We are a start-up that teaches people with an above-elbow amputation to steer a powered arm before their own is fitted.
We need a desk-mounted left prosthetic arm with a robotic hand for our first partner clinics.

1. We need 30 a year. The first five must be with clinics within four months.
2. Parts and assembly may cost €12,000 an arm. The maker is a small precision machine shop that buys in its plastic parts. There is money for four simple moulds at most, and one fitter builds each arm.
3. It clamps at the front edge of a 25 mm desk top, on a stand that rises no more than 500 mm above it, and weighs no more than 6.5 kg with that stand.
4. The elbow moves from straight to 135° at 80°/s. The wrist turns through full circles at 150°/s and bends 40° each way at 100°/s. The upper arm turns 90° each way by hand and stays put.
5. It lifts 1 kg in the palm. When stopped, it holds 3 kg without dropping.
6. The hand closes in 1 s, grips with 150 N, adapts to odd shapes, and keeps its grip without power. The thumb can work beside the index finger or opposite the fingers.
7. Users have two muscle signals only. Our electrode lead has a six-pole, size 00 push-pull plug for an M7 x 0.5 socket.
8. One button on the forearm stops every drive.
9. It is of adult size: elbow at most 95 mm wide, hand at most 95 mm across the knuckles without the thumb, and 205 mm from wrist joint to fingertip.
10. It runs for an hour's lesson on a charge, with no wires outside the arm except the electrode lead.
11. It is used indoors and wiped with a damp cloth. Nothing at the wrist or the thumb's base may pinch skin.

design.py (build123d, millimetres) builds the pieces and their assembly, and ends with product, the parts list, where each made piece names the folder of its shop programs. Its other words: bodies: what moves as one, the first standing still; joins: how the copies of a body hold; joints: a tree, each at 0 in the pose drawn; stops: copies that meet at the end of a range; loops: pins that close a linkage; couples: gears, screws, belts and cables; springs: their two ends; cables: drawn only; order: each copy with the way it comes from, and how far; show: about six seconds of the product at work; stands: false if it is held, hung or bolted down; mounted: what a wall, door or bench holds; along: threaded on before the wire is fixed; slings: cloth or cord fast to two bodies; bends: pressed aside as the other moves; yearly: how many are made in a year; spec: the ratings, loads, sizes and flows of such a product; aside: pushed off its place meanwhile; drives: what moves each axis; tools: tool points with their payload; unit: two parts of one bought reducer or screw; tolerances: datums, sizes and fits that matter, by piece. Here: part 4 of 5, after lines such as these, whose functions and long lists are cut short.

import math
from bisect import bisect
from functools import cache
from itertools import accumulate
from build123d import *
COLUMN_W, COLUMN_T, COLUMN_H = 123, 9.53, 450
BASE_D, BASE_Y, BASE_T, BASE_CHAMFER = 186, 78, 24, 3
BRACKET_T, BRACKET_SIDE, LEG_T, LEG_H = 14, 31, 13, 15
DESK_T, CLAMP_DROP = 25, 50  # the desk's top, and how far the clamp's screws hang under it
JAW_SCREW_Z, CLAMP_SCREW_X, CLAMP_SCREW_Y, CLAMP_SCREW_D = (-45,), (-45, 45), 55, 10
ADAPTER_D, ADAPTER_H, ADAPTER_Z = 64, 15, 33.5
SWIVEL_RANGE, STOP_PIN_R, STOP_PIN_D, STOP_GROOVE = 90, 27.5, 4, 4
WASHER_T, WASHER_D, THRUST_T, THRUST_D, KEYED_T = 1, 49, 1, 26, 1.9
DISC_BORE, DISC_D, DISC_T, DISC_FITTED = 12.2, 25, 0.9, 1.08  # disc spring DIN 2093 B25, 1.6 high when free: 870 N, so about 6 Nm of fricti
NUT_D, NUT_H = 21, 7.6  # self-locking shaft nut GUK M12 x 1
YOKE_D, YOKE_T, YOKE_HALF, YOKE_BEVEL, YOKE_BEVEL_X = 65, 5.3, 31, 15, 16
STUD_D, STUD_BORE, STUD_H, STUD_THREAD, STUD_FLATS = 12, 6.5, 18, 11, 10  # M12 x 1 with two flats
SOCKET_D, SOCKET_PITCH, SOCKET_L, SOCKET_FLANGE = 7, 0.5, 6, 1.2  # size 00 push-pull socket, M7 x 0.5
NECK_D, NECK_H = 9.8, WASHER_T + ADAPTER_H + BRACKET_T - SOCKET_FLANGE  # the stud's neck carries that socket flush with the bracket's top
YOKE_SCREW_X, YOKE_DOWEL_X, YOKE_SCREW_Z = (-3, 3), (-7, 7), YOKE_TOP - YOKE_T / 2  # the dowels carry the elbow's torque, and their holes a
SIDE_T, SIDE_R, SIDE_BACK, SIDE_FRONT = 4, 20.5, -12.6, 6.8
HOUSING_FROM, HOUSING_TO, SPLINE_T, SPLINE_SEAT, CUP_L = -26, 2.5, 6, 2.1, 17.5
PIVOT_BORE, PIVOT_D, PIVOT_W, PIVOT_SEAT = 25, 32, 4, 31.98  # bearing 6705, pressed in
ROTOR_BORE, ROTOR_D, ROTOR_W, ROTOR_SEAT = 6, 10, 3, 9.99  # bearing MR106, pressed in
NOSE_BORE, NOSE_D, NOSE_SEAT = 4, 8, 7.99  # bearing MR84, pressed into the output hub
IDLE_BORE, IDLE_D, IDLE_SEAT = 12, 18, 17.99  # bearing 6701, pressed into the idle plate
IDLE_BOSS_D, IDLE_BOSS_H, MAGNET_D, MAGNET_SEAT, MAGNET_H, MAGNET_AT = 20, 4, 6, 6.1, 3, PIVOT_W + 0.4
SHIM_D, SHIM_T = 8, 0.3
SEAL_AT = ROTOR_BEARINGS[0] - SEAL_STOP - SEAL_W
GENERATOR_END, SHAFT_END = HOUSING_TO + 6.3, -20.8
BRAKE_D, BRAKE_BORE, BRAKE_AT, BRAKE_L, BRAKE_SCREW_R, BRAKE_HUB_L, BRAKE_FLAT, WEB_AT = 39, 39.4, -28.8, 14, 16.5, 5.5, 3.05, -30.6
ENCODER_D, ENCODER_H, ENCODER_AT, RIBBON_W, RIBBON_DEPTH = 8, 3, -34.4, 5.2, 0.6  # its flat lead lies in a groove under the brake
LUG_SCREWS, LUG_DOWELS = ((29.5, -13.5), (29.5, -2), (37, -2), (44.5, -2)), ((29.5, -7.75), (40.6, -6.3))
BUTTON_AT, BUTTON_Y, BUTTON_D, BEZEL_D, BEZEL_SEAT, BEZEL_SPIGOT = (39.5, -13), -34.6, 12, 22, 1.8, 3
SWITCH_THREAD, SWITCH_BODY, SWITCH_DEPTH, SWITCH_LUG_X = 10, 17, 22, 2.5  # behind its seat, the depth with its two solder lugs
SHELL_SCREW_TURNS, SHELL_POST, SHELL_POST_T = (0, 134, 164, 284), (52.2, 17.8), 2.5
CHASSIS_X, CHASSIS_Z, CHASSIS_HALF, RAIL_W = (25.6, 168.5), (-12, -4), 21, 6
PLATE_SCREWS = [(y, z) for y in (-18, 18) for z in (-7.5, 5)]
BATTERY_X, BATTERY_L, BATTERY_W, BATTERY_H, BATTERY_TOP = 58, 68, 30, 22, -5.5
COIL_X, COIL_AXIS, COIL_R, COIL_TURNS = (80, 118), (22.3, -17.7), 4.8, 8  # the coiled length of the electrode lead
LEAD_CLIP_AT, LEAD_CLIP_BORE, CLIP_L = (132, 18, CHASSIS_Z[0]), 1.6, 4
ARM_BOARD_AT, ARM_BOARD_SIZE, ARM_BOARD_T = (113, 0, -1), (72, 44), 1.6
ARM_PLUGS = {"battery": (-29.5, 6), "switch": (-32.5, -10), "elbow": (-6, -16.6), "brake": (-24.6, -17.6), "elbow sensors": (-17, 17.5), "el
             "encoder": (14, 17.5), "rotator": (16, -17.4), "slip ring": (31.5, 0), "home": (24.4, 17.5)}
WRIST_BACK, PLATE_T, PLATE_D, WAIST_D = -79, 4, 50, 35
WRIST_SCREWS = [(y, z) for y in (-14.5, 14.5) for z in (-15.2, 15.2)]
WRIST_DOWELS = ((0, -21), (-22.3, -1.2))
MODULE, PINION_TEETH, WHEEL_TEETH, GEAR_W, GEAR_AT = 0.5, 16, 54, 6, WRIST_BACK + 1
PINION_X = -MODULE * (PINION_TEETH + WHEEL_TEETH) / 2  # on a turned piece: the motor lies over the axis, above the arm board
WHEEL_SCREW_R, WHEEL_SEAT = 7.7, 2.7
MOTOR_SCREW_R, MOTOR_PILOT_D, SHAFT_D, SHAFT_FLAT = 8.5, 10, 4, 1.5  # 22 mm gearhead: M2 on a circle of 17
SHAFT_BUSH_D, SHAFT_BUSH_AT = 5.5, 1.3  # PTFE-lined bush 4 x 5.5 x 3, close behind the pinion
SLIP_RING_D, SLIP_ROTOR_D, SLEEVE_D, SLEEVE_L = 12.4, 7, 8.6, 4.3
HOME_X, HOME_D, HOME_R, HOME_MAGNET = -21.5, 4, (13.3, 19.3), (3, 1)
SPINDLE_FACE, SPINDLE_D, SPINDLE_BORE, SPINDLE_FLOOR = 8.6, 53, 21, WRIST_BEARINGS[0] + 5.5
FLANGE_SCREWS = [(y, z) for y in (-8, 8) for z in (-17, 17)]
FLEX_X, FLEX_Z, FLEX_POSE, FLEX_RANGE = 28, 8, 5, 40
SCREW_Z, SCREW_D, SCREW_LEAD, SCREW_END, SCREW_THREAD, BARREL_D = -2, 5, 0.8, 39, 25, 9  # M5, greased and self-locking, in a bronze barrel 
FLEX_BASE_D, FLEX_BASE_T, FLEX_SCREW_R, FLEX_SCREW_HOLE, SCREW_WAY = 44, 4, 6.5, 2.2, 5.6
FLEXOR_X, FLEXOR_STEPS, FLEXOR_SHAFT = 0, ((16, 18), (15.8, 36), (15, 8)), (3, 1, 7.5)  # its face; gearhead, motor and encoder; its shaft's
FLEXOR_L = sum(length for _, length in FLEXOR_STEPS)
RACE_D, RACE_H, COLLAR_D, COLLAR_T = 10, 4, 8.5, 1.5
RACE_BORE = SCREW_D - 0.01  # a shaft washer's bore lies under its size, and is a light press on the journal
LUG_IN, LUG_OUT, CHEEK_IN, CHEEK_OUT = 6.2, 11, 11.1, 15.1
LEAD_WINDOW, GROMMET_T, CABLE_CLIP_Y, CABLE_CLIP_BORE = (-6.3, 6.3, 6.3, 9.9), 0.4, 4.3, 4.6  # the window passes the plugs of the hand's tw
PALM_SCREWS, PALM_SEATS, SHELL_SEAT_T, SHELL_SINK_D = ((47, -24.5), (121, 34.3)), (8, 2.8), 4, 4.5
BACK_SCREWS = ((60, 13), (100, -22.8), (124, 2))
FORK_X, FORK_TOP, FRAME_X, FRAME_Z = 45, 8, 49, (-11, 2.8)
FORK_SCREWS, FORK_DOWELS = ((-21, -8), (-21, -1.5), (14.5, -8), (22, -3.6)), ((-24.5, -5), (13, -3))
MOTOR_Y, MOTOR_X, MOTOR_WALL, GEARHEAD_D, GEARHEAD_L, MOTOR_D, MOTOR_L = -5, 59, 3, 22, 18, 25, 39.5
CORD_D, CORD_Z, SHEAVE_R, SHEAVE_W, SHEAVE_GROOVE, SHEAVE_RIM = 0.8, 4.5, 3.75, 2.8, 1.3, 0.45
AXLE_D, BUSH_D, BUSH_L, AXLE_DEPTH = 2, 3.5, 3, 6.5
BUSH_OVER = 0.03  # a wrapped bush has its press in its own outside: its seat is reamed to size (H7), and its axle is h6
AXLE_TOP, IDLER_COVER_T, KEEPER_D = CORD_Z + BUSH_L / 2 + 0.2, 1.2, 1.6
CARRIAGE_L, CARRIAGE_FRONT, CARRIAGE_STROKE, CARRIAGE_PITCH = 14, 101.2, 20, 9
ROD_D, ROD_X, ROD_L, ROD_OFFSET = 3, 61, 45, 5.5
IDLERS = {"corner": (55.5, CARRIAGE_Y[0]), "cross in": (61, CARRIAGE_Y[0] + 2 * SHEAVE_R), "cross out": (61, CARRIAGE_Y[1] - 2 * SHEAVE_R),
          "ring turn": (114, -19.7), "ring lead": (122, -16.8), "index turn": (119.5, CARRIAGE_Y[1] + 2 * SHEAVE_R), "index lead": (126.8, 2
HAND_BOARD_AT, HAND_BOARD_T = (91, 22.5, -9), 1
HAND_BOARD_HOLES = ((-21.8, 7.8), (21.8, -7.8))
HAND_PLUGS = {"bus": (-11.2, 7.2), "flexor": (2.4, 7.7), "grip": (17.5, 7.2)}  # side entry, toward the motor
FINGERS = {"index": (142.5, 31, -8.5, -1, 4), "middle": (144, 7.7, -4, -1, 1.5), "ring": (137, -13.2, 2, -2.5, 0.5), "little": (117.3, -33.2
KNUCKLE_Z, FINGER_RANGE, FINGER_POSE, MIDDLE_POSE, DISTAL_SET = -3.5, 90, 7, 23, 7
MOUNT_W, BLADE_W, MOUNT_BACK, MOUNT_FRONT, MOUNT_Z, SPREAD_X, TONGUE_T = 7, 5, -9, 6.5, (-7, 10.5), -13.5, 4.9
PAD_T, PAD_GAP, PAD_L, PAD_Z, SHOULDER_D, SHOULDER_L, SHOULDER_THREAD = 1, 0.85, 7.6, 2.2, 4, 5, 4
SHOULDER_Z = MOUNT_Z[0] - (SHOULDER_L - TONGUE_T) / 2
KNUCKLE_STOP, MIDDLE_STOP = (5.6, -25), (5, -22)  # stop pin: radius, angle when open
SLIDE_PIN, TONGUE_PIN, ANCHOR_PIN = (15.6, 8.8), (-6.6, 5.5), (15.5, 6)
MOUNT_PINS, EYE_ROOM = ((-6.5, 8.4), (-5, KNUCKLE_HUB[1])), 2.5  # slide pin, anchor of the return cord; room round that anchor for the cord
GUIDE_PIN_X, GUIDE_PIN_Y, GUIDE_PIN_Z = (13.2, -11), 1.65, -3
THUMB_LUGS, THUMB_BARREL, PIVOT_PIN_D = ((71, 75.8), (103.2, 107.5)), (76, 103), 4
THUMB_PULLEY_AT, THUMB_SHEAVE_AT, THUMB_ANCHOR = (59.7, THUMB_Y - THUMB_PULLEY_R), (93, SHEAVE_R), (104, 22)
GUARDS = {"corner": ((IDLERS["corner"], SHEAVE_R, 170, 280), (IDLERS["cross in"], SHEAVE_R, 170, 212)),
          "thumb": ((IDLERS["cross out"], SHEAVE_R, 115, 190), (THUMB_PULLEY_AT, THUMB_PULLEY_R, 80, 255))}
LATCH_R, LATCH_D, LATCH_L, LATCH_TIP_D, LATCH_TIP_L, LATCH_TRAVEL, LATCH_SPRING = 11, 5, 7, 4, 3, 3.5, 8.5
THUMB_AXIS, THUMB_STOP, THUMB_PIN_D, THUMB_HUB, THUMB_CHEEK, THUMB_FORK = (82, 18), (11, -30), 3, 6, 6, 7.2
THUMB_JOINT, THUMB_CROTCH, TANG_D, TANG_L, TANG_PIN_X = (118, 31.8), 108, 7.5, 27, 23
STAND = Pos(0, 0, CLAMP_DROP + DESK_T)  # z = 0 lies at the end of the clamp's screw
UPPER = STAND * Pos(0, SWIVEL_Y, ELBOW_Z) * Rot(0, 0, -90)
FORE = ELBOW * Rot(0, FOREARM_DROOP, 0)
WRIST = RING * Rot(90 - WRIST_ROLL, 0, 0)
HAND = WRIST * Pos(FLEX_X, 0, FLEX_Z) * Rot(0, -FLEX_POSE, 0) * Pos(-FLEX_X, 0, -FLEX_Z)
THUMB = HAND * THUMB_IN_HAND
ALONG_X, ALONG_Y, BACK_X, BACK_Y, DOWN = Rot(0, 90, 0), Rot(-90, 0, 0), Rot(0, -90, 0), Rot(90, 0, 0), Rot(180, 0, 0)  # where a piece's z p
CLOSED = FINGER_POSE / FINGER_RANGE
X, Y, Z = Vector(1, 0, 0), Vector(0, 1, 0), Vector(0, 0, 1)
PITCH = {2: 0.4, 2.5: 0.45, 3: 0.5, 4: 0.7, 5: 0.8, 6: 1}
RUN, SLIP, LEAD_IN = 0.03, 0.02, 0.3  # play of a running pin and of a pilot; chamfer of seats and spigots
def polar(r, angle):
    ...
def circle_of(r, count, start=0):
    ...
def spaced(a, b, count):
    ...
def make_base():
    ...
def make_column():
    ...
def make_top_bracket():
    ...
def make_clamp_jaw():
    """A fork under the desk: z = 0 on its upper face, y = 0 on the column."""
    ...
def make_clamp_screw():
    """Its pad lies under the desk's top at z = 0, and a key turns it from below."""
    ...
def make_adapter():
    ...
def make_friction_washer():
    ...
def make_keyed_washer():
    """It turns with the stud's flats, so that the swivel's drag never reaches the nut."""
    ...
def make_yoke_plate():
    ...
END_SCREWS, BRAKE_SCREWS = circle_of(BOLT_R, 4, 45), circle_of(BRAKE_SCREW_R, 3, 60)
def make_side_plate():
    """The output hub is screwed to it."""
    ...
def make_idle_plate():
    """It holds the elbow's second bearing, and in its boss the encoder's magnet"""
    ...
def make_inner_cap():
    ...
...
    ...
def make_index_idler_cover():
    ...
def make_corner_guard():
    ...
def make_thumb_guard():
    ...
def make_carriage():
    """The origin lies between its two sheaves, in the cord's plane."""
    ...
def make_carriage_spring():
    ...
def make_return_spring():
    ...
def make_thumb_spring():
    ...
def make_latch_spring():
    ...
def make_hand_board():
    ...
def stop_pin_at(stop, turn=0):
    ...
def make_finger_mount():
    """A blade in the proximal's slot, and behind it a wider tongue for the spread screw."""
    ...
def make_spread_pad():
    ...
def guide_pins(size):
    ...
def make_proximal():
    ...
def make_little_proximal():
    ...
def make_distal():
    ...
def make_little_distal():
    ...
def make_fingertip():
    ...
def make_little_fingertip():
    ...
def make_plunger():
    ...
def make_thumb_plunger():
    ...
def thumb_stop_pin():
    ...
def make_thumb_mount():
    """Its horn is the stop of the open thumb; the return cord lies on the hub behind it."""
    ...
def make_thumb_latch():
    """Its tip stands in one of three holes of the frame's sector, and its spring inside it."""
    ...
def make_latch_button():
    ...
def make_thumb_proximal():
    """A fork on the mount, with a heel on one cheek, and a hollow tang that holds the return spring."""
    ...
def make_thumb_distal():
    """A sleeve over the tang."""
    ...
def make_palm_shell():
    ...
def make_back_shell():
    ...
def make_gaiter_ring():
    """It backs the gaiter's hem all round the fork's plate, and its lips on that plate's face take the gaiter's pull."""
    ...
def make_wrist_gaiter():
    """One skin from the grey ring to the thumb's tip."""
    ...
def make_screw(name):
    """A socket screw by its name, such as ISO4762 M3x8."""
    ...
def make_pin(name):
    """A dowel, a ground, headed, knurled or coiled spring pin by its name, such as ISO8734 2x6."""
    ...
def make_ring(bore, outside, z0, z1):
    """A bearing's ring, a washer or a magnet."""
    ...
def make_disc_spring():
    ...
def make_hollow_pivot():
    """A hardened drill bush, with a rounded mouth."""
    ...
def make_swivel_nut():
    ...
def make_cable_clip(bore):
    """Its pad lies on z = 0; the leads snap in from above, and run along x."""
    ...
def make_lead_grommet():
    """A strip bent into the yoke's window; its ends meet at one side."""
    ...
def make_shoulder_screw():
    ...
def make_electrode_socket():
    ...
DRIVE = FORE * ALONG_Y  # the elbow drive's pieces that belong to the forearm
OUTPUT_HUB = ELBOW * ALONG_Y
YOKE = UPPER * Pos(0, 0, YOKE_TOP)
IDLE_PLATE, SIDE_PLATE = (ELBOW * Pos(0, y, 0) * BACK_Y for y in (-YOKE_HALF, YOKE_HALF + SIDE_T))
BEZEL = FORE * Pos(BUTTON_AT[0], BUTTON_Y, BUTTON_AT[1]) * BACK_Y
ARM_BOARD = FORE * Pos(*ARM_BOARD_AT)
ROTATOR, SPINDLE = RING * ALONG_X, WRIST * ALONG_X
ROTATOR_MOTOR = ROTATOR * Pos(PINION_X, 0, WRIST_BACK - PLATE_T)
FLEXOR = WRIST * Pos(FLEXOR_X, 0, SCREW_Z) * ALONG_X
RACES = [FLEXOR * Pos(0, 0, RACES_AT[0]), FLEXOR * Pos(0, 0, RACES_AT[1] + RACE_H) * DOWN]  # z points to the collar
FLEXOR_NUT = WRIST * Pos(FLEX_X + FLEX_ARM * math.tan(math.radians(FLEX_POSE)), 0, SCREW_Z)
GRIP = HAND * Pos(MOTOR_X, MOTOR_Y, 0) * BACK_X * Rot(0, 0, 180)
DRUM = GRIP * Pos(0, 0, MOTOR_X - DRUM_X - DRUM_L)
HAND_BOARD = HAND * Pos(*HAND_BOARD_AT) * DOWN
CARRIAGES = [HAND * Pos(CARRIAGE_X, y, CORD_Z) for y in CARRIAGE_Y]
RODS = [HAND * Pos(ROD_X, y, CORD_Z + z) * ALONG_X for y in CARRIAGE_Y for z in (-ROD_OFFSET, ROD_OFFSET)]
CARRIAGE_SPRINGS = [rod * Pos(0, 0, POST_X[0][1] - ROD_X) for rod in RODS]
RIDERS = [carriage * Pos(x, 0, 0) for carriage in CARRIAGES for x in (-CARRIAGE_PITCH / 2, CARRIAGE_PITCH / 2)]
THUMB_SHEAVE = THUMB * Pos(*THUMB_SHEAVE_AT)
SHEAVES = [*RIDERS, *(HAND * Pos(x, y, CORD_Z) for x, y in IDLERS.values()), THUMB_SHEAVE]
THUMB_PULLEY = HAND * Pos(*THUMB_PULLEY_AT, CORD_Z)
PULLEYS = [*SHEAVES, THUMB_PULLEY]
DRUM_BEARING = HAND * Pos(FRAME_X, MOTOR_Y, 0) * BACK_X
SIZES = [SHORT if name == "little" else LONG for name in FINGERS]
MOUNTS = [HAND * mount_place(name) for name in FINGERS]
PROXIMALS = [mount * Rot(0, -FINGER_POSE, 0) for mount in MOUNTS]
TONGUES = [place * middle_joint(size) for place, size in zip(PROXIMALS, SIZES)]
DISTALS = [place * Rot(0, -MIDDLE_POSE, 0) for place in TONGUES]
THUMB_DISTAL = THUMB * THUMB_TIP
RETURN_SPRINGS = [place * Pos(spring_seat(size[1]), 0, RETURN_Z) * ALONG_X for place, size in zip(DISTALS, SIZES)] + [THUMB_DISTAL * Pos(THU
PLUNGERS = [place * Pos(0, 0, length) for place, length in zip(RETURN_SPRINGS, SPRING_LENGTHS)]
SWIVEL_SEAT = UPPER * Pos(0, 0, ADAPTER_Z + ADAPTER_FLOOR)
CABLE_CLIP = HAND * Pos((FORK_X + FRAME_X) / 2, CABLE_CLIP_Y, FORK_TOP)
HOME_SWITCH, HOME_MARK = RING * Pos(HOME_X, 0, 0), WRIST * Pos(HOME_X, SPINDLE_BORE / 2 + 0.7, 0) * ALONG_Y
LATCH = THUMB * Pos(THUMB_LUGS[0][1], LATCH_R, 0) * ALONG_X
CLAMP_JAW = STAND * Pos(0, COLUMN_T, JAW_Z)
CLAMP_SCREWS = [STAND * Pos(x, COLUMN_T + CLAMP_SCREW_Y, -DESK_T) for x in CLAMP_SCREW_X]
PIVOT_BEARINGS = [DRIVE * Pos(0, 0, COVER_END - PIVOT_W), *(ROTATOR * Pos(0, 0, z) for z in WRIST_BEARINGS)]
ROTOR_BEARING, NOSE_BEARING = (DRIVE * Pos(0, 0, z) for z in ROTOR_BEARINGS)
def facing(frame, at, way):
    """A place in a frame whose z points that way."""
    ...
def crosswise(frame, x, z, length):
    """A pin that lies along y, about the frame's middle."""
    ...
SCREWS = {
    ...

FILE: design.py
    "Shell post screw": ("ISO4762 M2.5x8", [FORE * Pos(SHELL_POST[0], way * SHELL_POST[1], CHASSIS_Z[0] - SHELL_POST_T) * DOWN for way in (-1, 1)]),
    "Rotator plate screw": ("ISO10642 M3x10", [ROTATOR * Pos(*p, WRIST_BACK) for p in across(PLATE_SCREWS)]),
    "Rotator motor screw": ("ISO10642 M2x8", [ROTATOR_MOTOR * Pos(*p, PLATE_T) for p in ROTATOR_SCREWS]),
    "Wrist screw": ("ISO4762 M3x12", [ROTATOR * Pos(*p, WRIST_BACK - PLATE_T) * DOWN for p in across(WRIST_SCREWS)]),
    "Wheel screw": ("ISO4762 M2.5x8", [SPINDLE * Pos(*p, GEAR_AT + WHEEL_SEAT) * DOWN for p in circle_of(WHEEL_SCREW_R, 4, 45)]),
    "Flange screw": ("ISO4762 M3x8", [SPINDLE * Pos(*p, SPINDLE_FACE + FLEX_BASE_T) for p in across(FLANGE_SCREWS)]),
    "Flexor screw": ("ISO4762 M2x16", [FLEXOR * Pos(*p, SPINDLE_FACE + FLEX_BASE_T - FLEXOR_X) for p in FLEXOR_SCREWS]),
    "Fork screw": ("ISO4762 M3x8", [HAND * Pos(FORK_X, y, z) * BACK_X for y, z in FORK_SCREWS]),
    "Grip motor screw": ("ISO4762 M2x6", [GRIP * Pos(*p, MOTOR_WALL) for p in GRIP_SCREWS]),
    "Hand board screw": ("ISO4762 M2x6", [HAND_BOARD * Pos(*p, HAND_BOARD_T) for p in HAND_BOARD_HOLES]),
    "Palm shell screw": ("ISO4762 M2x8", [HAND * Pos(*p, z + SHELL_SEAT_T) for p, z in zip(PALM_SCREWS, PALM_SEATS)]),
    "Back shell screw": ("ISO4762 M2x8", [HAND * Pos(*p, FRAME_Z[0] - SHELL_SEAT_T) * DOWN for p in BACK_SCREWS]),
}
MOUNT_NAMES = [f"Finger mount-{k}" for k in (1, 2, 3, 4)]
PROXIMAL_NAMES, DISTAL_NAMES, TIP_NAMES = ([*(f"{name}-{k}" for k in (1, 2, 3)), f"Little {name.lower()}-1"] for name in ("Proximal segment", "Distal segment", "Fingertip"))
# Name: the standard pin, and for each copy its place (it comes from +z) and the piece that it is pressed into
PINS = {
    "Swivel stop pin": ("ISO8734 4x10", [(YOKE * Pos(-STOP_PIN_R, 0, -YOKE_T), "Yoke plate-1")]),
    "Yoke dowel": ("ISO8734 3x10", [(facing(UPPER, (x, way * (YOKE_HALF + SIDE_T - 10), YOKE_SCREW_Z), Y * way), "Yoke plate-1") for way in (-1, 1) for x in YOKE_DOWEL_X]),
    "Lug dowel": ("ISO8734 3x12", [(FORE * Pos(*p, CHASSIS_Z[1] - 1) * DOWN, "Chassis-1") for p in LUG_DOWELS]),
    "Wrist dowel": ("ISO8734 2x10", [(ROTATOR * Pos(*p, WRIST_BACK - PLATE_T), "Rotator plate-1") for p in across(WRIST_DOWELS)]),
    "Wrist pivot pin": ("ISO8734 4x8", [(facing(WRIST, (FLEX_X, way * (CHEEK_OUT - 8), FLEX_Z), Y * way), "Wrist yoke-1") for way in (-1, 1)]),
    "Wrist stop pin": ("ISO8734 3x8", [(facing(WRIST, (flex_stop()[0], way * (CHEEK_OUT - 8), flex_stop()[1]), Y * way), "Wrist yoke-1") for way in (-1, 1)]),
    "Fork dowel": ("ISO8734 2x8", [(HAND * Pos(FORK_X + 8.4, y, z) * BACK_X, "Palm frame-1") for y, z in FORK_DOWELS]),
    "Pulley pin": ("ISO6751 2x10", [(HAND * Pos(*at, AXLE_TOP + IDLER_COVER_T - 10), "Palm frame-1") for pair in GUARDS.values() for at, *_ in pair]),
    "Idler pin": ("GROUND 2x10", [(HAND * Pos(*p, AXLE_TOP + IDLER_COVER_T - 10), "Palm frame-1") for name, p in IDLERS.items() if name.startswith(("ring", "index"))]),
    "Guide rod": ("ISO8734 3x45", [(rod if k < 2 else rod * Pos(0, 0, ROD_L) * DOWN, "Palm frame-1") for k, rod in enumerate(RODS)]),
    "Carriage pin": ("GROUND 2x6", [(place * Pos(0, 0, -3), f"Carriage-{k // 2 + 1}") for k, place in enumerate(RIDERS)]),
    "Mount pin": ("GROUND 2x5", [(crosswise(place, *p, BLADE_W), name) for place, name in zip(MOUNTS, MOUNT_NAMES) for p in MOUNT_PINS]),
    "Knuckle pin": ("KNURLED 2.5x12", [(crosswise(place, 0, 0, 12), name) for place, name in zip(PROXIMALS, PROXIMAL_NAMES)]),
    "Knuckle stop pin": ("KNURLED 2x12", [(crosswise(place, *stop_pin_at(KNUCKLE_STOP), 12), name) for place, name in zip(PROXIMALS, PROXIMAL_NAMES)]),
    "Slide pin": ("KNURLED 2x8", [(crosswise(place, *SLIDE_PIN, 8), name) for place, name in zip(PROXIMALS, PROXIMAL_NAMES)]),
    "Tongue pin": ("KNURLED 2x5", [(crosswise(place, *TONGUE_PIN, BLADE_W), name) for place, name in zip(TONGUES, PROXIMAL_NAMES)]),
    "Guide pin": ("KNURLED 1.5x12", [(place * Pos(*p, GUIDE_PIN_Z), name) for place, size, name in zip(PROXIMALS, SIZES, PROXIMAL_NAMES) for p in guide_pins(size)]),
    "Middle joint pin": ("KNURLED 2.5x12", [(crosswise(place, 0, 0, 12), name) for place, name in zip(DISTALS, DISTAL_NAMES)]),
    "Middle stop pin": ("KNURLED 2x12", [(crosswise(place, *stop_pin_at(MIDDLE_STOP, DISTAL_SET), 12), name) for place, name in zip(DISTALS, DISTAL_NAMES)]),
    "Anchor pin": ("KNURLED 2x8", [(crosswise(place, *ANCHOR_PIN, 8), name) for place, name in zip(DISTALS, DISTAL_NAMES)]),
    "Thumb pivot pin": ("ISO8734 4x8", [(THUMB * Pos(THUMB_LUGS[1][1] - 8, 0, 0) * ALONG_X, "Palm frame-1")]),
    "Thumb sheave pin": ("GROUND 2x6", [(THUMB_SHEAVE * Pos(0, 0, -3), "Thumb mount-1")]),
    "Swivel limit pin": ("ISO8750 1.5x8", [(HAND * Pos(THUMB_LUGS[0][0] + 8, y, z) * BACK_X, "Palm frame-1") for y, z in thumb_stops()]),
    "Thumb hinge pin": ("ISO8734 3x12", [(THUMB * Pos(*THUMB_AXIS, -THUMB_CHEEK), "Thumb proximal-1")]),
    "Thumb stop pin": ("ISO8734 3x12", [(THUMB * Pos(*thumb_stop_pin(), -THUMB_CHEEK), "Thumb proximal-1")]),
    "Thumb pin": ("ISO8734 2x12", [(THUMB * Pos(*THUMB_ANCHOR, -THUMB_CHEEK), "Thumb proximal-1")]),
    "Thumb joint pin": ("ISO8734 2x12", [(THUMB_DISTAL * Pos(TANG_PIN_X, 0, -THUMB_CHEEK), "Thumb proximal-1")]),
}


def screws(name):
    standard, places = SCREWS[name]
    return [(place, make_screw(standard)) for place in places]


def pins(name):
    standard, places = PINS[name]
    return [(place, make_pin(standard)) for place, _ in places]


def bearing(bore, outside, width):
    """A ball bearing's inner and outer ring."""
    mid = (bore + outside) / 2
    return make_ring(bore, mid - 0.04, 0, width), make_ring(mid, outside, 0, width)


if __name__ == "__main__":
    pivot_inner, pivot_outer = bearing(PIVOT_BORE, PIVOT_D, PIVOT_W)
    rotor_inner, rotor_outer = bearing(ROTOR_BORE, ROTOR_D, ROTOR_W)
    nose_inner, nose_outer = bearing(NOSE_BORE, NOSE_D, ROTOR_W)
    idle_inner, idle_outer = bearing(IDLE_BORE, IDLE_D, PIVOT_W)
    assembly = Compound(children=[
        STAND * Pos(0, BASE_Y, 0) * make_base(),  # Base-1
        STAND * make_column(),  # Column-1
        STAND * Pos(0, 0, COLUMN_H - BRACKET_T) * make_top_bracket(),  # Top bracket-1
        CLAMP_JAW * make_clamp_jaw(),  # Clamp jaw-1
        *[place * make_clamp_screw() for place in CLAMP_SCREWS],  # Clamp screw
        UPPER * Pos(0, 0, ADAPTER_Z) * make_adapter(),  # Adapter-1
        YOKE * make_friction_washer(),  # Friction washer-1
        YOKE * make_yoke_plate(),  # Yoke plate-1
        SWIVEL_SEAT * make_ring(STUD_D + 0.1, THRUST_D, 0, THRUST_T),  # Thrust washer-1
        SWIVEL_SEAT * Pos(0, 0, THRUST_T) * make_keyed_washer(),  # Keyed washer-1
        SWIVEL_SEAT * Pos(0, 0, THRUST_T + KEYED_T) * make_disc_spring(),  # Disc spring-1
        SWIVEL_SEAT * Pos(0, 0, THRUST_T + KEYED_T + DISC_FITTED) * make_swivel_nut(),  # Swivel nut-1
        YOKE * Pos(0, 0, NECK_H) * make_electrode_socket(),  # Electrode socket-1
        SIDE_PLATE * make_side_plate(),  # Side plate-1
        IDLE_PLATE * make_idle_plate(),  # Idle plate-1
        IDLE_PLATE * Pos(0, 0, SIDE_T) * make_inner_cap(),  # Inner cap-1
        SIDE_PLATE * make_outer_cap(),  # Outer cap-1
        OUTPUT_HUB * make_output_hub(),  # Output hub-1
        OUTPUT_HUB * make_flexspline(),  # Flexspline-1
        IDLE_PLATE * idle_inner,  # Idle bearing inner ring-1
        IDLE_PLATE * idle_outer,  # Idle bearing outer ring-1
        IDLE_PLATE * Pos(0, 0, MAGNET_AT) * make_ring(0, MAGNET_D, 0, MAGNET_H),  # Encoder magnet-1
        DRIVE * make_elbow_housing(),  # Elbow housing-1
        DRIVE * make_gear_cover(),  # Gear cover-1
        DRIVE * make_end_cover(),  # End cover-1
        DRIVE * make_circular_spline(),  # Circular spline-1
        DRIVE * make_wave_generator(),  # Wave generator-1
        DRIVE * Pos(0, 0, GENERATOR_END) * make_generator_clip(),  # Generator clip-1
        DRIVE * make_elbow_stator(),  # Elbow stator-1
        DRIVE * make_elbow_rotor(),  # Elbow rotor-1
        DRIVE * make_rotor_shaft(),  # Rotor shaft-1
        DRIVE * make_brake_body(),  # Brake body-1
        DRIVE * make_brake_disc(),  # Brake disc-1
        DRIVE * Pos(0, 0, ENCODER_AT) * make_ring(0, ENCODER_D, 0, ENCODER_H),  # Elbow encoder-1
        DRIVE * Pos(0, 0, SEAL_AT) * make_shaft_seal(),  # Shaft seal-1
        DRIVE * Pos(0, 0, HOUSING_TO - SHIM_T) * make_ring(ROTOR_BORE + 0.05, SHIM_D - 0.1, 0, SHIM_T),  # Generator shim-1
        *[place * pivot_inner for place in PIVOT_BEARINGS],  # Pivot bearing inner ring
        *[place * pivot_outer for place in PIVOT_BEARINGS],  # Pivot bearing outer ring
        *[place * rotor_inner for place in (ROTOR_BEARING, DRUM_BEARING)],  # Rotor bearing inner ring
        *[place * rotor_outer for place in (ROTOR_BEARING, DRUM_BEARING)],  # Rotor bearing outer ring
        NOSE_BEARING * nose_inner,  # Nose bearing inner ring-1
        NOSE_BEARING * nose_outer,  # Nose bearing outer ring-1
        FORE * make_elbow_cover(),  # Elbow cover-1
        FORE * make_inner_shell(),  # Inner shell-1
        FORE * make_outer_shell(),  # Outer shell-1
        BEZEL * make_bezel(),  # Bezel-1
        BEZEL * Pos(0, 0, BEZEL_SEAT) * make_main_switch(),  # Main switch-1
        BEZEL * Pos(0, 0, -BEZEL_SPIGOT) * make_ring(BUTTON_D, 15.5, -2, 0),  # Switch nut-1
        FORE * make_chassis(),  # Chassis-1
        FORE * Pos(BATTERY_X, 0, BATTERY_TOP) * make_battery(),  # Battery-1
        FORE * make_battery_cradle(),  # Battery cradle-1
        ARM_BOARD * make_arm_board(),  # Arm board-1
        FORE * Pos(*LEAD_CLIP_AT) * DOWN * make_cable_clip(LEAD_CLIP_BORE),  # Lead clip-1
        ROTATOR * Pos(0, 0, WRIST_BACK - PLATE_T) * make_rotator_plate(),  # Rotator plate-1
        ROTATOR * make_wrist_housing(),  # Wrist housing-1
        ROTATOR_MOTOR * make_rotator_motor(),  # Rotator motor-1
        ROTATOR_MOTOR * make_rotator_shaft(),  # Rotator motor shaft-1
        ROTATOR_MOTOR * Pos(0, 0, SHAFT_BUSH_AT) * make_ring(SHAFT_D + RUN, SHAFT_BUSH_D + BUSH_OVER, 0, BUSH_L),  # Pinion bush-1
        HOME_SWITCH * make_ring(0, HOME_D, *HOME_R),  # Home switch-1
        HOME_MARK * make_ring(0, HOME_MAGNET[0], 0, HOME_MAGNET[1]),  # Home magnet-1
        ROTATOR * Pos(PINION_X, 0, GEAR_AT) * make_wrist_pinion(),  # Wrist pinion-1
        SPINDLE * Pos(0, 0, GEAR_AT) * Rot(0, 0, -wheel_phase()) * make_wrist_wheel(),  # Wrist wheel-1
        SPINDLE * make_wrist_spindle(),  # Wrist spindle-1
        ROTATOR * Pos(0, 0, WRIST_BACK) * make_slip_ring_stator(),  # Slip ring stator-1
        SPINDLE * Pos(0, 0, WRIST_BACK) * make_slip_ring_rotor(),  # Slip ring rotor-1
        SPINDLE * Pos(0, 0, GEAR_AT) * make_ring(SLIP_ROTOR_D - 0.1, SLEEVE_D - 2 * SLIP, 0, SLEEVE_L),  # Slip ring sleeve-1
        WRIST * make_wrist_yoke(),  # Wrist yoke-1
        FLEXOR * make_flexor_motor(),  # Flexor motor-1
        FLEXOR * make_flexor_shaft(),  # Flexor motor shaft-1
        FLEXOR * make_lead_screw(),  # Lead screw-1
        *[place * make_ring(SCREW_D + 0.2, RACE_D, 0, RACE_H / 2 - SLIP) for place in RACES],  # Thrust bearing outer ring
        *[place * make_ring(RACE_BORE, RACE_D - 0.2, RACE_H / 2, RACE_H) for place in RACES],  # Thrust bearing inner ring
        FLEXOR_NUT * ALONG_Y * make_flexor_nut(),  # Flexor nut-1
        HAND * make_wrist_fork(),  # Wrist fork-1
        CABLE_CLIP * make_cable_clip(CABLE_CLIP_BORE),  # Cable clip-1
        WRIST * make_lead_grommet(),  # Lead grommet-1
        HAND * make_palm_frame(),  # Palm frame-1
        GRIP * make_grip_motor(),  # Grip motor-1
        GRIP * make_grip_shaft(),  # Grip motor shaft-1
        DRUM * make_cord_drum(),  # Cord drum-1
        GRIP * Pos(0, 0, MOTOR_WALL) * make_drum_guard(),  # Drum guard-1
        *[place * make_carriage() for place in CARRIAGES],  # Carriage
        *[place * make_carriage_spring() for place in CARRIAGE_SPRINGS],  # Carriage spring
        *[place * make_sheave() for place in SHEAVES],  # Sheave
        THUMB_PULLEY * make_thumb_pulley(),  # Thumb pulley-1
        *[place * make_ring(AXLE_D + RUN, BUSH_D + BUSH_OVER, -BUSH_L / 2, BUSH_L / 2) for place in PULLEYS],  # Sheave bush
        HAND * make_ring_idler_cover(),  # Ring idler cover-1
        HAND * make_index_idler_cover(),  # Index idler cover-1
        HAND * make_corner_guard(),  # Corner guard-1
        HAND * make_thumb_guard(),  # Thumb guard-1
        HAND_BOARD * make_hand_board(),  # Hand board-1
        *[place * make_finger_mount() for place in MOUNTS],  # Finger mount
        *[place * Pos(MOUNT_BACK - PAD_GAP, 0, PAD_Z) * ALONG_X * make_spread_pad() for place in MOUNTS],  # Spread pad
        *[place * Pos(SPREAD_X, 0, SHOULDER_Z) * DOWN * make_shoulder_screw() for place in MOUNTS],  # Shoulder screw
        *[place * make_proximal() for place in PROXIMALS[:3]],  # Proximal segment
        PROXIMALS[3] * make_little_proximal(),  # Little proximal segment-1
        *[place * make_distal() for place in DISTALS[:3]],  # Distal segment
        DISTALS[3] * make_little_distal(),  # Little distal segment-1
        *[place * make_fingertip() for place in DISTALS[:3]],  # Fingertip
        DISTALS[3] * make_little_fingertip(),  # Little fingertip-1

        *[place * make_return_spring() for place in RETURN_SPRINGS[:-1]],  # Return spring
        RETURN_SPRINGS[-1] * make_thumb_spring(),  # Thumb spring-1
        *[place * make_plunger() for place in PLUNGERS[:-1]],  # Plunger
        PLUNGERS[-1] * make_thumb_plunger(),  # Thumb plunger-1
        THUMB * make_thumb_mount(),  # Thumb mount-1
        THUMB * Pos(THUMB_LUGS[0][0] + 9, 0, 0) * BACK_X * make_hollow_pivot(),  # Hollow pivot-1
        LATCH * make_thumb_latch(),  # Thumb latch-1
        LATCH * make_latch_button(),  # Latch button-1
        LATCH * Pos(0, 0, LATCH_L + LATCH_TRAVEL - LATCH_SPRING) * make_latch_spring(),  # Latch spring-1
        THUMB * make_thumb_proximal(),  # Thumb proximal-1
        THUMB_DISTAL * make_thumb_distal(),  # Thumb distal-1
        HAND * make_gaiter_ring(),  # Gaiter ring-1
        HAND * make_wrist_gaiter(),  # Wrist gaiter-1
        HAND * make_palm_shell(),  # Palm shell-1
        HAND * make_back_shell(),  # Back shell-1
        *[place * screw for place, screw in screws("Foot screw")],  # Foot screw
        *[place * screw for place, screw in screws("Upper head screw")],  # Upper head screw
        *[place * screw for place, screw in screws("Lower head screw")],  # Lower head screw
        *[place * screw for place, screw in screws("Adapter screw")],  # Adapter screw
        *[place * screw for place, screw in screws("Yoke screw")],  # Yoke screw
        *[place * screw for place, screw in screws("Output hub screw")],  # Output hub screw
        *[place * screw for place, screw in screws("Flexspline screw")],  # Flexspline screw
        *[place * screw for place, screw in screws("Gear cover screw")],  # Gear cover screw
        *[place * screw for place, screw in screws("End cover screw")],  # End cover screw
        *[place * screw for place, screw in screws("Brake screw")],  # Brake screw
        *[place * screw for place, screw in screws("Lug screw")],  # Lug screw
        *[place * screw for place, screw in screws("Elbow cover screw")],  # Elbow cover screw
        *[place * screw for place, screw in screws("Cradle screw")],  # Cradle screw
        *[place * screw for place, screw in screws("Arm board screw")],  # Arm board screw
        *[place * screw for place, screw in screws("Shell screw")],  # Shell screw
        *[place * screw for place, screw in screws("Shell post screw")],  # Shell post screw
        *[place * screw for place, screw in screws("Rotator plate screw")],  # Rotator plate screw
        *[place * screw for place, screw in screws("Rotator motor screw")],  # Rotator motor screw
        *[place * screw for place, screw in screws("Wrist screw")],  # Wrist screw
        *[place * screw for place, screw in screws("Wheel screw")],  # Wheel screw
        *[place * screw for place, screw in screws("Flange screw")],  # Flange screw
        *[place * screw for place, screw in screws("Flexor screw")],  # Flexor screw
        *[place * screw for place, screw in screws("Fork screw")],  # Fork screw
        *[place * screw for place, screw in screws("Grip motor screw")],  # Grip motor screw
        *[place * screw for place, screw in screws("Hand board screw")],  # Hand board screw
        *[place * screw for place, screw in screws("Palm shell screw")],  # Palm shell screw
        *[place * screw for place, screw in screws("Back shell screw")],  # Back shell screw
        *[place * pin for place, pin in pins("Swivel stop pin")],  # Swivel stop pin
        *[place * pin for place, pin in pins("Yoke dowel")],  # Yoke dowel
        *[place * pin for place, pin in pins("Lug dowel")],  # Lug dowel
        *[place * pin for place, pin in pins("Wrist dowel")],  # Wrist dowel
        *[place * pin for place, pin in pins("Wrist pivot pin")],  # Wrist pivot pin
        *[place * pin for place, pin in pins("Wrist stop pin")],  # Wrist stop pin
        *[place * pin for place, pin in pins("Fork dowel")],  # Fork dowel
        *[place * pin for place, pin in pins("Pulley pin")],  # Pulley pin
        *[place * pin for place, pin in pins("Idler pin")],  # Idler pin
        *[place * pin for place, pin in pins("Guide rod")],  # Guide rod
        *[place * pin for place, pin in pins("Carriage pin")],  # Carriage pin
        *[place * pin for place, pin in pins("Mount pin")],  # Mount pin
        *[place * pin for place, pin in pins("Knuckle pin")],  # Knuckle pin
        *[place * pin for place, pin in pins("Knuckle stop pin")],  # Knuckle stop pin
        *[place * pin for place, pin in pins("Slide pin")],  # Slide pin
        *[place * pin for place, pin in pins("Tongue pin")],  # Tongue pin
        *[place * pin for place, pin in pins("Guide pin")],  # Guide pin
        *[place * pin for place, pin in pins("Middle joint pin")],  # Middle joint pin
        *[place * pin for place, pin in pins("Middle stop pin")],  # Middle stop pin
        *[place * pin for place, pin in pins("Anchor pin")],  # Anchor pin
        *[place * pin for place, pin in pins("Thumb pivot pin")],  # Thumb pivot pin
        *[place * pin for place, pin in pins("Thumb sheave pin")],  # Thumb sheave pin
        *[place * pin for place, pin in pins("Swivel limit pin")],  # Swivel limit pin
        *[place * pin for place, pin in pins("Thumb hinge pin")],  # Thumb hinge pin
        *[place * pin for place, pin in pins("Thumb stop pin")],  # Thumb stop pin
        *[place * pin for place, pin in pins("Thumb pin")],  # Thumb pin
        *[place * pin for place, pin in pins("Thumb joint pin")],  # Thumb joint pin
    ])


# ================================================================ the product
def at(frame, *point):
    return [round(v, 3) for v in (frame * Pos(*point)).position]


def toward(frame, way):
    return [round(v, 6) for v in ((frame * Pos(way)).position - frame.position).normalized()]


def copies(name, *numbers):
    """Copies by number; all of them for a screw or a pin."""
    return [f"{name}-{k}" for k in numbers or range(1, len({**SCREWS, **PINS}[name][1]) + 1)]


def one(*names):
    return [f"{name}-1" for name in names]


def every(*names):
    return [copy for name in names for copy in copies(name)]


def of_finger(name, k):
    share = len(PINS[name][1]) // len(FINGERS)
    return range(k * share + 1, (k + 1) * share + 1)


def made(name, material, finish, **more):
    return {name: {"folder": name.lower().replace(" ", "_"), "material": material, "finish": finish, **more}}


def bought(kind, finish, material, grams, **more):
    """One piece for each entry of grams."""
    return {name: {"bought": kind, "finish": finish, "material": material, "grams": g, **(more if k == 0 else {})} for k, (name, g) in enumerate(grams.items())}


def threads(d, places, z0, z1, male=False, pitch=None):
    return [{"male": male, "d": d, "pitch": pitch or PITCH[d], "from": [round(x, 3), round(y, 3), z0], "to": [round(x, 3), round(y, 3), z1]} for x, y in places]


def hinge(name, on, moves, frame, point, axis, span=None, **more):
    return {"name": name, "type": "hinge", "on": on, "moves": moves, "at": at(frame, *point), "axis": toward(frame, axis), **({"range": list(span)} if span else {}), **more}


def slide(name, on, moves, frame, axis, span, **more):
    return {**hinge(name, on, moves, frame, (0, 0, 0), axis, span, **more), "type": "slide"}


def stroke(length):
    return round(-CLOSED * length, 3), round((1 - CLOSED) * length, 3)


def cable(d, finish, *legs):
    """Each leg: a body, a frame and points in it."""
    points = [(body_name, Vector(at(frame, *p))) for body_name, frame, leg in legs for p in leg]
    ways = [(b - a).normalized() for (_, a), (_, b) in zip(points, points[1:])]
    ways = [ways[0], *((a + b).normalized() for a, b in zip(ways, ways[1:])), ways[-1]]
    return {"d": d, "finish": finish, "through": [[name, list(p), [round(v, 4) for v in way]] for (name, p), way in zip(points, ways)]}


def wrap(centre, r, a0, a1, z=CORD_Z):
    """A cord's way round a sheave."""
    return [(centre[0] + x, centre[1] + y, z) for x, y in (polar(r, a) for a in spaced(a0, a1, int(abs(a1 - a0) // 46) + 2))]


def put(names, frame=None, way=Z, travel=25):
    names = [names] if isinstance(names, str) else names
    return {"put": names, **({"from": toward(frame, way), "travel": travel} if frame else {})}


def lay(name, frame, *moves):
    return {"put": [name], "path": [[round(v * move.length, 3) for v in toward(frame, move)] for move in moves]}


def fit(name, numbers=None):
    """Screws or pins, each along its own axis."""
    standard, places = SCREWS.get(name) or PINS[name]
    steps = {}
    for k in numbers or range(1, len(places) + 1):
        place = places[k - 1] if name in SCREWS else places[k - 1][0]
        steps.setdefault(tuple(toward(place, Z)), []).append(f"{name}-{k}")
    return [{"put": names, "from": list(way), "travel": float(standard.split("x")[-1]) + 8} for way, names in steps.items()]


def group(name, *steps):
    return {"group": name, "steps": list(steps)}


def rings(name, k):
    return [f"{name} bearing {ring} ring-{k}" for ring in ("inner", "outer")]


PULLEY_NAMES = [*copies("Sheave", *range(1, len(SHEAVES) + 1)), "Thumb pulley-1"]
PLUNGER_NAMES = [*copies("Plunger", 1, 2, 3, 4), "Thumb plunger-1"]
DIGITS = list(enumerate(FINGERS))
SIDES = ("ring", "index")  # the two carriages
CARRIAGE_OF = {"index": "index", "middle": "index", "ring": "ring", "little": "ring"}
CARRIERS = [f"{SIDES[k // 2]} carriage" if k < len(RIDERS) else "thumb mount" if place is THUMB_SHEAVE else "hand" for k, place in enumerate(PULLEYS)]
# From open to a fist round a 15 mm bar, the drum winds in 98 mm: four times the carriages' stroke, and 18 for the thumb's 60 degrees.
DRUM_TURN, MIDDLE_CLOSING = 1250, 60
MIDDLE_RANGE = DISTAL_SET - MIDDLE_POSE, DISTAL_SET + FINGER_RANGE - MIDDLE_POSE
THUMB_CLOSING = 13
ORIGIN = (0, 0, 0)
AL, HARD_AL, STEEL, STAINLESS, NYLON = "aluminium 6061-T6", "aluminium 7075-T6", "free-cutting steel 11SMnPb30", "stainless steel 303", "PA12"
DARK = ("Yoke screw", "Output hub screw", "Flexspline screw", "Gear cover screw", "Lug screw", "Wheel screw", "Palm shell screw", "Back shell screw", "Guide pin", "Shell screw")
KINDS = {"ISO8734": "hardened dowel pin ISO 8734", "ISO6751": "hardened headed pin ISO 6751, cut to", "ISO8750": "coiled spring pin ISO 8750",
         "GROUND": "hardened and ground pin, h6,", "KNURLED": "hardened pin, knurled at one end,"}
WHITE, BLACK, SILICONE, ANODISED = "#f1f1ec paint", "#2b2b2d plastic", "#f4f5f2 rubber", "black anodised"


def finger_steps(k, name):
    P, D = PROXIMALS[k], DISTALS[k]
    pinned = lambda *names: [step for pin in names for step in fit(pin, of_finger(pin, k))]
    return group(f"{name} finger", put(MOUNT_NAMES[k]), *pinned("Mount pin"), put(PROXIMAL_NAMES[k], P, X), *pinned("Knuckle pin", "Knuckle stop pin", "Guide pin", "Slide pin", "Tongue pin"),
                 put(DISTAL_NAMES[k], TONGUES[k], X), *pinned("Middle joint pin", "Middle stop pin", "Anchor pin"), put(f"Return spring-{k + 1}", D, X), put(f"Plunger-{k + 1}", D, X), put(TIP_NAMES[k], D, X))


def finger_cord(k):
    """The closing cord, from the palm to its knot in the distal segment."""
    name = DIGITS[k][1]
    return [(f"{name} mount", MOUNTS[k], [(MOUNT_BACK - 1, 0, CORD_Z - KNUCKLE_Z - 0.2), (MOUNT_PINS[0][0], 0, MOUNT_PINS[0][1] - 1.4)]),
            (f"{name} proximal", PROXIMALS[k], [(12, 0, 6.8)]), (f"{name} proximal", TONGUES[k], [(GUIDE_PIN_X[1], 0, 5), (TONGUE_PIN[0], 0, TONGUE_PIN[1] - 1.4)]),
            (f"{name} distal", DISTALS[k], [(6, 0, 5.8), *((ANCHOR_PIN[0] + x, 0, ANCHOR_PIN[1] + z) for x, z in (polar(1.4, a) for a in (90, 0, -90))),
                                            *((ANCHOR_PIN[0] - x, y, ANCHOR_PIN[1] + z) for x, y, z in ((2, 0.9, 0), (2.4, 0.6, 1.8), (2.8, -0.9, 1.4), (3.2, -0.5, 0), (3.6, 0.9, 0.6)))])]


def backward(legs):
    return [(name, frame, points[::-1]) for name, frame, points in legs[::-1]]


def rider(k, x, a0, a1):
    return f"{SIDES[k]} carriage", CARRIAGES[k], wrap((x * CARRIAGE_PITCH / 2, 0), SHEAVE_R, a0, a1, 0)


def idler(name, a0, a1):
    return "hand", HAND, wrap(IDLERS[name], SHEAVE_R, a0, a1)


def arm_plug(name, aside=0, lean=-1):
    """Down into a plug on the arm board, from behind or (lean 1) from the front."""
    x, y = ARM_PLUGS[name][0], ARM_PLUGS[name][1] + aside
    return "forearm", ARM_BOARD, [(x + 3 * lean, y, 15), (x, y, 10), (x, y, ARM_BOARD_T)]


def coiled_lead():
    """The retractile length of the electrode lead, and its way on through the clip and round the chassis's edge."""
    (x, y, z), count = LEAD_CLIP_AT, 4 * COIL_TURNS + 1
    turns = [(along, *(c + v for c, v in zip(COIL_AXIS, polar(COIL_R, 90 + 90 * k)))) for k, along in enumerate(spaced(*COIL_X, count))]
    return [*turns, (123, 19.5, -14), *((x + u, y, z - 1 - LEAD_CLIP_BORE / 2) for u in (-CLIP_L, -CLIP_L / 2, CLIP_L / 2, CLIP_L)), (141, 22.5, -11.5), (140, 25, -2), (130, 25, 8), (120, 21.5, 14)]


def hand_plug(name):
    x, y = HAND_PLUGS[name]
    return "hand", HAND_BOARD, [(x, y + 7, HAND_BOARD_T + 1.5), (x, y + 3, HAND_BOARD_T + 1.4), (x, y, HAND_BOARD_T)]


def through_wrist(y):
    """From the spindle, through the flexion axis and well over the lead screw to the fork's clip, then down beside the drum to the back of the palm frame."""
    clip = FORK_TOP + 1 + CABLE_CLIP_BORE / 2
    return [("wrist", WRIST, [(x, y, 8.1) for x in (FLEXOR_X - FLEXOR_L + 2, FLEXOR_X - FLEXOR_L + 7, FLEXOR_X - 5, 14)]),
            ("hand", HAND, [(FLEX_X, y + 1.5, FLEX_Z + 1), (38, y + 2.8, clip), *((x, CABLE_CLIP_Y + y, clip) for x in (FORK_X - 1, FRAME_X + 1)),
                            (52.3, CABLE_CLIP_Y + y, 5), (52.3, CABLE_CLIP_Y + y, -8), (58, CABLE_CLIP_Y + y, -15)])]


product = {
    "name": "Myoelectric left arm with tendon hand, on its desk stand",
    "yearly": 30,
    "pieces": {
        **made("Base", AL, "aluminium"), **made("Column", AL, "aluminium"), **made("Top bracket", AL, "aluminium"), **made("Adapter", AL, "aluminium"),
        **made("Friction washer", "phenolic laminate", "#3a2a20 plastic"), **made("Keyed washer", "stainless steel 304", "stainless steel"),
        **made("Yoke plate", HARD_AL, "aluminium", threads=threads(STUD_D, [(0, 0)], STUD_H - STUD_THREAD, STUD_H, True, 1)),
        **made("Side plate", HARD_AL, "aluminium"), **made("Idle plate", HARD_AL, "aluminium"), **made("Inner cap", NYLON, WHITE), **made("Outer cap", NYLON, WHITE),
        **made("Elbow housing", HARD_AL, "aluminium"), **made("Gear cover", HARD_AL, "aluminium"), **made("End cover", HARD_AL, "aluminium"),
        **made("Output hub", STAINLESS, "stainless steel"), **made("Rotor shaft", STAINLESS, "stainless steel"),
        **made("Elbow cover", NYLON, "black paint"), **made("Inner shell", NYLON, WHITE), **made("Outer shell", NYLON, WHITE), **made("Bezel", NYLON, "black plastic"),
        **made("Chassis", HARD_AL, "aluminium"), **made("Battery cradle", NYLON, BLACK), **made("Arm board", "FR4", "green"),
        **made("Rotator plate", AL, "aluminium"), **made("Wrist housing", AL, "aluminium"), **made("Wrist spindle", HARD_AL, "aluminium"),
        **made("Wrist wheel", "alloy steel 42CrMo4", "steel"), **made("Wrist pinion", "alloy steel 42CrMo4", "steel"),
        **made("Lead screw", STAINLESS, "stainless steel", threads=threads(SCREW_D, [(0, 0)], SCREW_END - FLEXOR_X - SCREW_THREAD, SCREW_END - FLEXOR_X, True, SCREW_LEAD)),
        **made("Flexor nut", "phosphor bronze", "bronze", threads=[{"male": False, "d": SCREW_D, "pitch": SCREW_LEAD, "from": [-BARREL_D / 2, 0, 0], "to": [BARREL_D / 2, 0, 0]}]),
        **made("Wrist yoke", HARD_AL, ANODISED), **made("Wrist fork", HARD_AL, ANODISED),
        **made("Palm frame", HARD_AL, ANODISED), **made("Cord drum", "alloy steel 42CrMo4", "blackened steel"), **made("Carriage", "phosphor bronze", "bronze"),
        **made("Sheave", STEEL, "blackened steel"), **made("Thumb pulley", STEEL, "blackened steel"),
        **made("Drum guard", NYLON, BLACK), **made("Corner guard", NYLON, BLACK), **made("Thumb guard", NYLON, BLACK), **made("Gaiter ring", NYLON, BLACK),
        **made("Ring idler cover", NYLON, BLACK), **made("Index idler cover", NYLON, BLACK), **made("Hand board", "FR4", "green"),
        **made("Carriage spring", "spring steel", "steel"), **made("Return spring", "spring steel", "steel"), **made("Latch spring", "spring steel", "steel"),
        **made("Thumb spring", "spring steel", "steel"), **made("Thumb plunger", "brass C360", "brass"), **made("Latch button", STAINLESS, "stainless steel"),
        **made("Finger mount", HARD_AL, ANODISED), **made("Spread pad", "rubber NBR", "black rubber"), **made("Plunger", "brass C360", "brass"),
        **made("Proximal segment", NYLON, BLACK), **made("Little proximal segment", NYLON, BLACK), **made("Distal segment", NYLON, BLACK), **made("Little distal segment", NYLON, BLACK),
        **made("Fingertip", "rubber NBR", "#262628 rubber"), **made("Little fingertip", "rubber NBR", "#262628 rubber"),
        **made("Thumb mount", HARD_AL, "aluminium"), **made("Thumb latch", STAINLESS, "stainless steel"), **made("Thumb proximal", HARD_AL, "aluminium"), **made("Thumb distal", NYLON, BLACK),
        **made("Palm shell", NYLON, "#38383a plastic"), **made("Back shell", NYLON, "#38383a plastic"), **made("Wrist gaiter", "silicone", SILICONE),
        **made("Clamp jaw", AL, "aluminium"),
        **bought("levelling foot M10 x 40, with swivelling pad 30 mm and hexagon socket in its end", "zinc steel", "steel", {"Clamp screw": 45},
                 threads=threads(CLAMP_SCREW_D, [(0, 0)], -10, -CLAMP_DROP, True, 1.5)),
        **bought("push-pull socket, 6 poles, size 00", "nickel", "brass", {"Electrode socket": 2}, threads=threads(SOCKET_D, [(0, 0)], -SOCKET_L, 0, True, SOCKET_PITCH)),
        **bought("strain wave gear component set CSG-14-100-2A, long cup, 100:1", "steel", "steel", {"Circular spline": 39, "Flexspline": 17, "Wave generator": 34}),
        **bought("frameless brushless motor 38 x 8, 12 V 30 W, 0.16 Nm, with Hall sensors", "steel", "steel", {"Elbow stator": 42, "Elbow rotor": 17}),
        **bought("slim spring-applied brake 39 x 14, 0.32 Nm, 12 V, 16 W to lift and 1.4 W to hold", "blackened steel", "steel", {"Brake body": 92, "Brake disc": 8},
                 threads=threads(2, BRAKE_SCREWS, BRAKE_AT, BRAKE_AT + 5.5)),
        **bought("rotary lip seal G 7 x 11 x 2", "black rubber", "rubber NBR", {"Shaft seal": 0.2}), **bought("precision shim 6 x 8 x 0.3", "steel", "steel", {"Generator shim": 0.05}),
        **bought("absolute magnetic encoder module 8 x 3, 3.3 V, with flat lead", "black plastic", "plastic", {"Elbow encoder": 1}),
        **bought("NdFeB encoder magnet 6 x 3, diametrally magnetised", "nickel", "steel", {"Encoder magnet": 0.6}),
        **bought("ball bearing 6701-2RS, 12 x 18 x 4", "steel", "steel", {"Idle bearing inner ring": 1.3, "Idle bearing outer ring": 1.7}),
        **bought("ball bearing 6705-2RS, 25 x 32 x 4", "steel", "steel", {"Pivot bearing inner ring": 3.3, "Pivot bearing outer ring": 3.8}),
        **bought("ball bearing MR106-ZZ, 6 x 10 x 3", "steel", "steel", {"Rotor bearing inner ring": 0.3, "Rotor bearing outer ring": 0.4}),
        **bought("ball bearing MR84-ZZ, 4 x 8 x 3", "steel", "steel", {"Nose bearing inner ring": 0.25, "Nose bearing outer ring": 0.3}),
        **bought("PTFE-lined plain bush 2 x 3.5 x 3", "bronze", "bronze", {"Sheave bush": 0.15}), **bought("PTFE-lined plain bush 4 x 5.5 x 3", "bronze", "bronze", {"Pinion bush": 0.25}),
        **bought("latching push button switch 12 mm, one pole, 36 V 2 A, with solder lugs", "stainless steel", "stainless steel", {"Main switch": 8},
                 threads=threads(BUTTON_D, [(0, 0)], -SWITCH_THREAD, 0, True, 0.75)),
        **bought("ring nut M12 x 0.75", "nickel", "brass", {"Switch nut": 1}, threads=threads(BUTTON_D, [(0, 0)], -2, 0, False, 0.75)),
        **bought("lithium battery pack 3S 11.1 V 1.3 Ah, 15 A, with protection and thermistor", "blue plastic", "plastic", {"Battery": 95}),
        **bought("planetary gear motor 22 mm, 12 V 12 W, 84:1, with self-locking roller clutch and encoder", "steel", "steel", {"Rotator motor": 122, "Rotator motor shaft": 2}, threads=threads(2, ROTATOR_SCREWS, 0, -4.6)),
        **bought("capsule slip ring 12.4 mm, 6 ways, 2 A each", "black plastic", "plastic", {"Slip ring stator": 6, "Slip ring rotor": 2}),
        **bought("silicone sleeve 6.5 x 8.6 x 4.3", SILICONE, "silicone", {"Slip ring sleeve": 0.1}),
        **bought("Hall switch 3.3 V in a 4 mm case, with lead", "black plastic", "plastic", {"Home switch": 0.5}),
        **bought("planetary gear motor 16 x 62, 12 V 12 W, 5.5:1, with encoder", "steel", "steel", {"Flexor motor": 70, "Flexor motor shaft": 1}, threads=threads(2, FLEXOR_SCREWS, 0, -4.6)),
        **bought("thrust ball bearing F5-10M, 5 x 10 x 4", "steel", "steel", {"Thrust bearing inner ring": 0.6, "Thrust bearing outer ring": 0.6}),
        **bought("gear motor 25 mm, 12 V 23 W, wound for 9500 rpm, with self-locking cycloidal reducer 40:1 and encoder", "steel", "steel", {"Grip motor": 135, "Grip motor shaft": 2}, threads=threads(2, GRIP_SCREWS, 0, -4.6)),
        **bought("low-head shoulder screw M3, shoulder 4 x 5, class 12.9", "blackened steel", "steel", {"Shoulder screw": 1}, threads=threads(3, [(0, 0)], -SHOULDER_L, -SHOULDER_L - SHOULDER_THREAD, True)),
        **bought("disc spring DIN 2093 B25, 25 x 12.2 x 0.9", "blackened steel", "spring steel", {"Disc spring": 2.6}),
        **bought("self-locking shaft nut GUK M12 x 1, with nylon ring", "zinc steel", "steel", {"Swivel nut": 11}, threads=threads(STUD_D, [(0, 0)], 0, NUT_H, False, 1)),
        **bought("adhesive nylon cable clip 1.6", "white plastic", "plastic", {"Lead clip": 0.1}), **bought("adhesive nylon cable clip 4.6", "white plastic", "plastic", {"Cable clip": 0.1}),
        **bought("adhesive nylon grommet strip 0.4, cut to length", "white plastic", "plastic", {"Lead grommet": 0.1}),
        **bought("hardened thrust washer AS 1226", "steel", "steel", {"Thrust washer": 3.2}),
        **bought("hardened drill bush DIN 179 A, 1.6 x 4 x 9", "steel", "steel", {"Hollow pivot": 0.7}),
        "Generator clip": {"bought": "DIN6799 5"}, "Home magnet": {"bought": "MAGNET 3x1"},
        **{name: {"bought": " ".join(KINDS.get(word, word) for word in standard.split()), "finish": "blackened steel" if name in DARK else "stainless steel"}
           for name, (standard, _) in {**SCREWS, **PINS}.items()},
    },
    "bodies": {
        "stand": [],
        "upper arm": [*one("Yoke plate", "Keyed washer", "Disc spring", "Swivel nut", "Electrode socket", "Inner cap", "Outer cap", "Output hub", "Flexspline", "Encoder magnet", "Nose bearing outer ring",
                           "Side plate", "Idle plate", "Pivot bearing inner ring", "Idle bearing outer ring"), *every("Swivel stop pin", "Yoke dowel", "Yoke screw", "Output hub screw", "Flexspline screw")],
        "forearm": [*one("Elbow housing", "Gear cover", "End cover", "Circular spline", "Elbow stator", "Brake body", "Elbow encoder", "Rotor bearing outer ring", "Elbow cover", "Inner shell", "Outer shell",
                         "Bezel", "Main switch", "Switch nut", "Chassis", "Battery", "Battery cradle", "Arm board", "Lead clip", "Rotator plate", "Wrist housing", "Rotator motor",
                         "Pinion bush", "Home switch", "Slip ring stator", "Shaft seal", "Idle bearing inner ring"),
                    *copies("Pivot bearing outer ring", 1, 2, 3),
                    *every("Gear cover screw", "End cover screw", "Brake screw", "Lug screw", "Elbow cover screw", "Cradle screw", "Arm board screw", "Shell screw", "Shell post screw",
                           "Rotator plate screw", "Rotator motor screw", "Wrist screw", "Lug dowel", "Wrist dowel")],
        "elbow rotor": one("Rotor shaft", "Elbow rotor", "Wave generator", "Generator shim", "Generator clip", "Brake disc", "Rotor bearing inner ring", "Nose bearing inner ring"),
        "rotator pinion": one("Rotator motor shaft", "Wrist pinion"),
        "wrist": [*one("Wrist spindle", "Wrist wheel", "Slip ring rotor", "Slip ring sleeve", "Home magnet", "Wrist yoke", "Lead grommet", "Flexor motor"), *copies("Pivot bearing inner ring", 2, 3),
                  *copies("Thrust bearing outer ring", 1, 2), *every("Wheel screw", "Flange screw", "Flexor screw", "Wrist pivot pin", "Wrist stop pin")],
        "lead screw": [*one("Flexor motor shaft", "Lead screw"), *copies("Thrust bearing inner ring", 1, 2)],
        "flexor nut": one("Flexor nut"),
        "hand": [*one("Wrist fork", "Cable clip", "Palm frame", "Grip motor", "Hand board", "Ring idler cover", "Index idler cover", "Hollow pivot", "Palm shell", "Back shell", "Wrist gaiter"),
                 *one("Drum guard", "Corner guard", "Thumb guard", "Gaiter ring"), "Rotor bearing outer ring-2", *copies("Carriage spring", 1, 2, 3, 4), *copies("Spread pad", 1, 2, 3, 4), *copies("Shoulder screw", 1, 2, 3, 4),
                 *every("Fork screw", "Fork dowel", "Grip motor screw", "Pulley pin", "Idler pin", "Hand board screw", "Palm shell screw", "Back shell screw", "Guide rod", "Thumb pivot pin", "Swivel limit pin")],
        "drum": [*one("Grip motor shaft", "Cord drum"), "Rotor bearing inner ring-2"],
        **{f"{name} carriage": [f"Carriage-{k + 1}", *copies("Carriage pin", 2 * k + 1, 2 * k + 2)] for k, name in enumerate(SIDES)},
        **{f"pulley {k}": [name, f"Sheave bush-{k}"] for k, name in enumerate(PULLEY_NAMES, 1)},
        **{f"{name} {link}": [hosts[k], *(f"{pin}-{n}" for pin, (_, places) in PINS.items() for n, (_, host) in enumerate(places, 1) if host == hosts[k]),
                              *([TIP_NAMES[k], f"Return spring-{k + 1}"] if link == "distal" else [])]
           for k, name in DIGITS for link, hosts in (("mount", MOUNT_NAMES), ("proximal", PROXIMAL_NAMES), ("distal", DISTAL_NAMES))},
        **{f"{name} plunger": [copy] for name, copy in zip([*FINGERS, "thumb"], PLUNGER_NAMES)},
        "thumb mount": one("Thumb mount", "Latch spring", "Thumb sheave pin"),
        "thumb latch": one("Thumb latch", "Latch button"),
        "thumb": [*one("Thumb proximal", "Thumb distal", "Thumb spring"), *every("Thumb hinge pin", "Thumb stop pin", "Thumb pin", "Thumb joint pin")],
    },
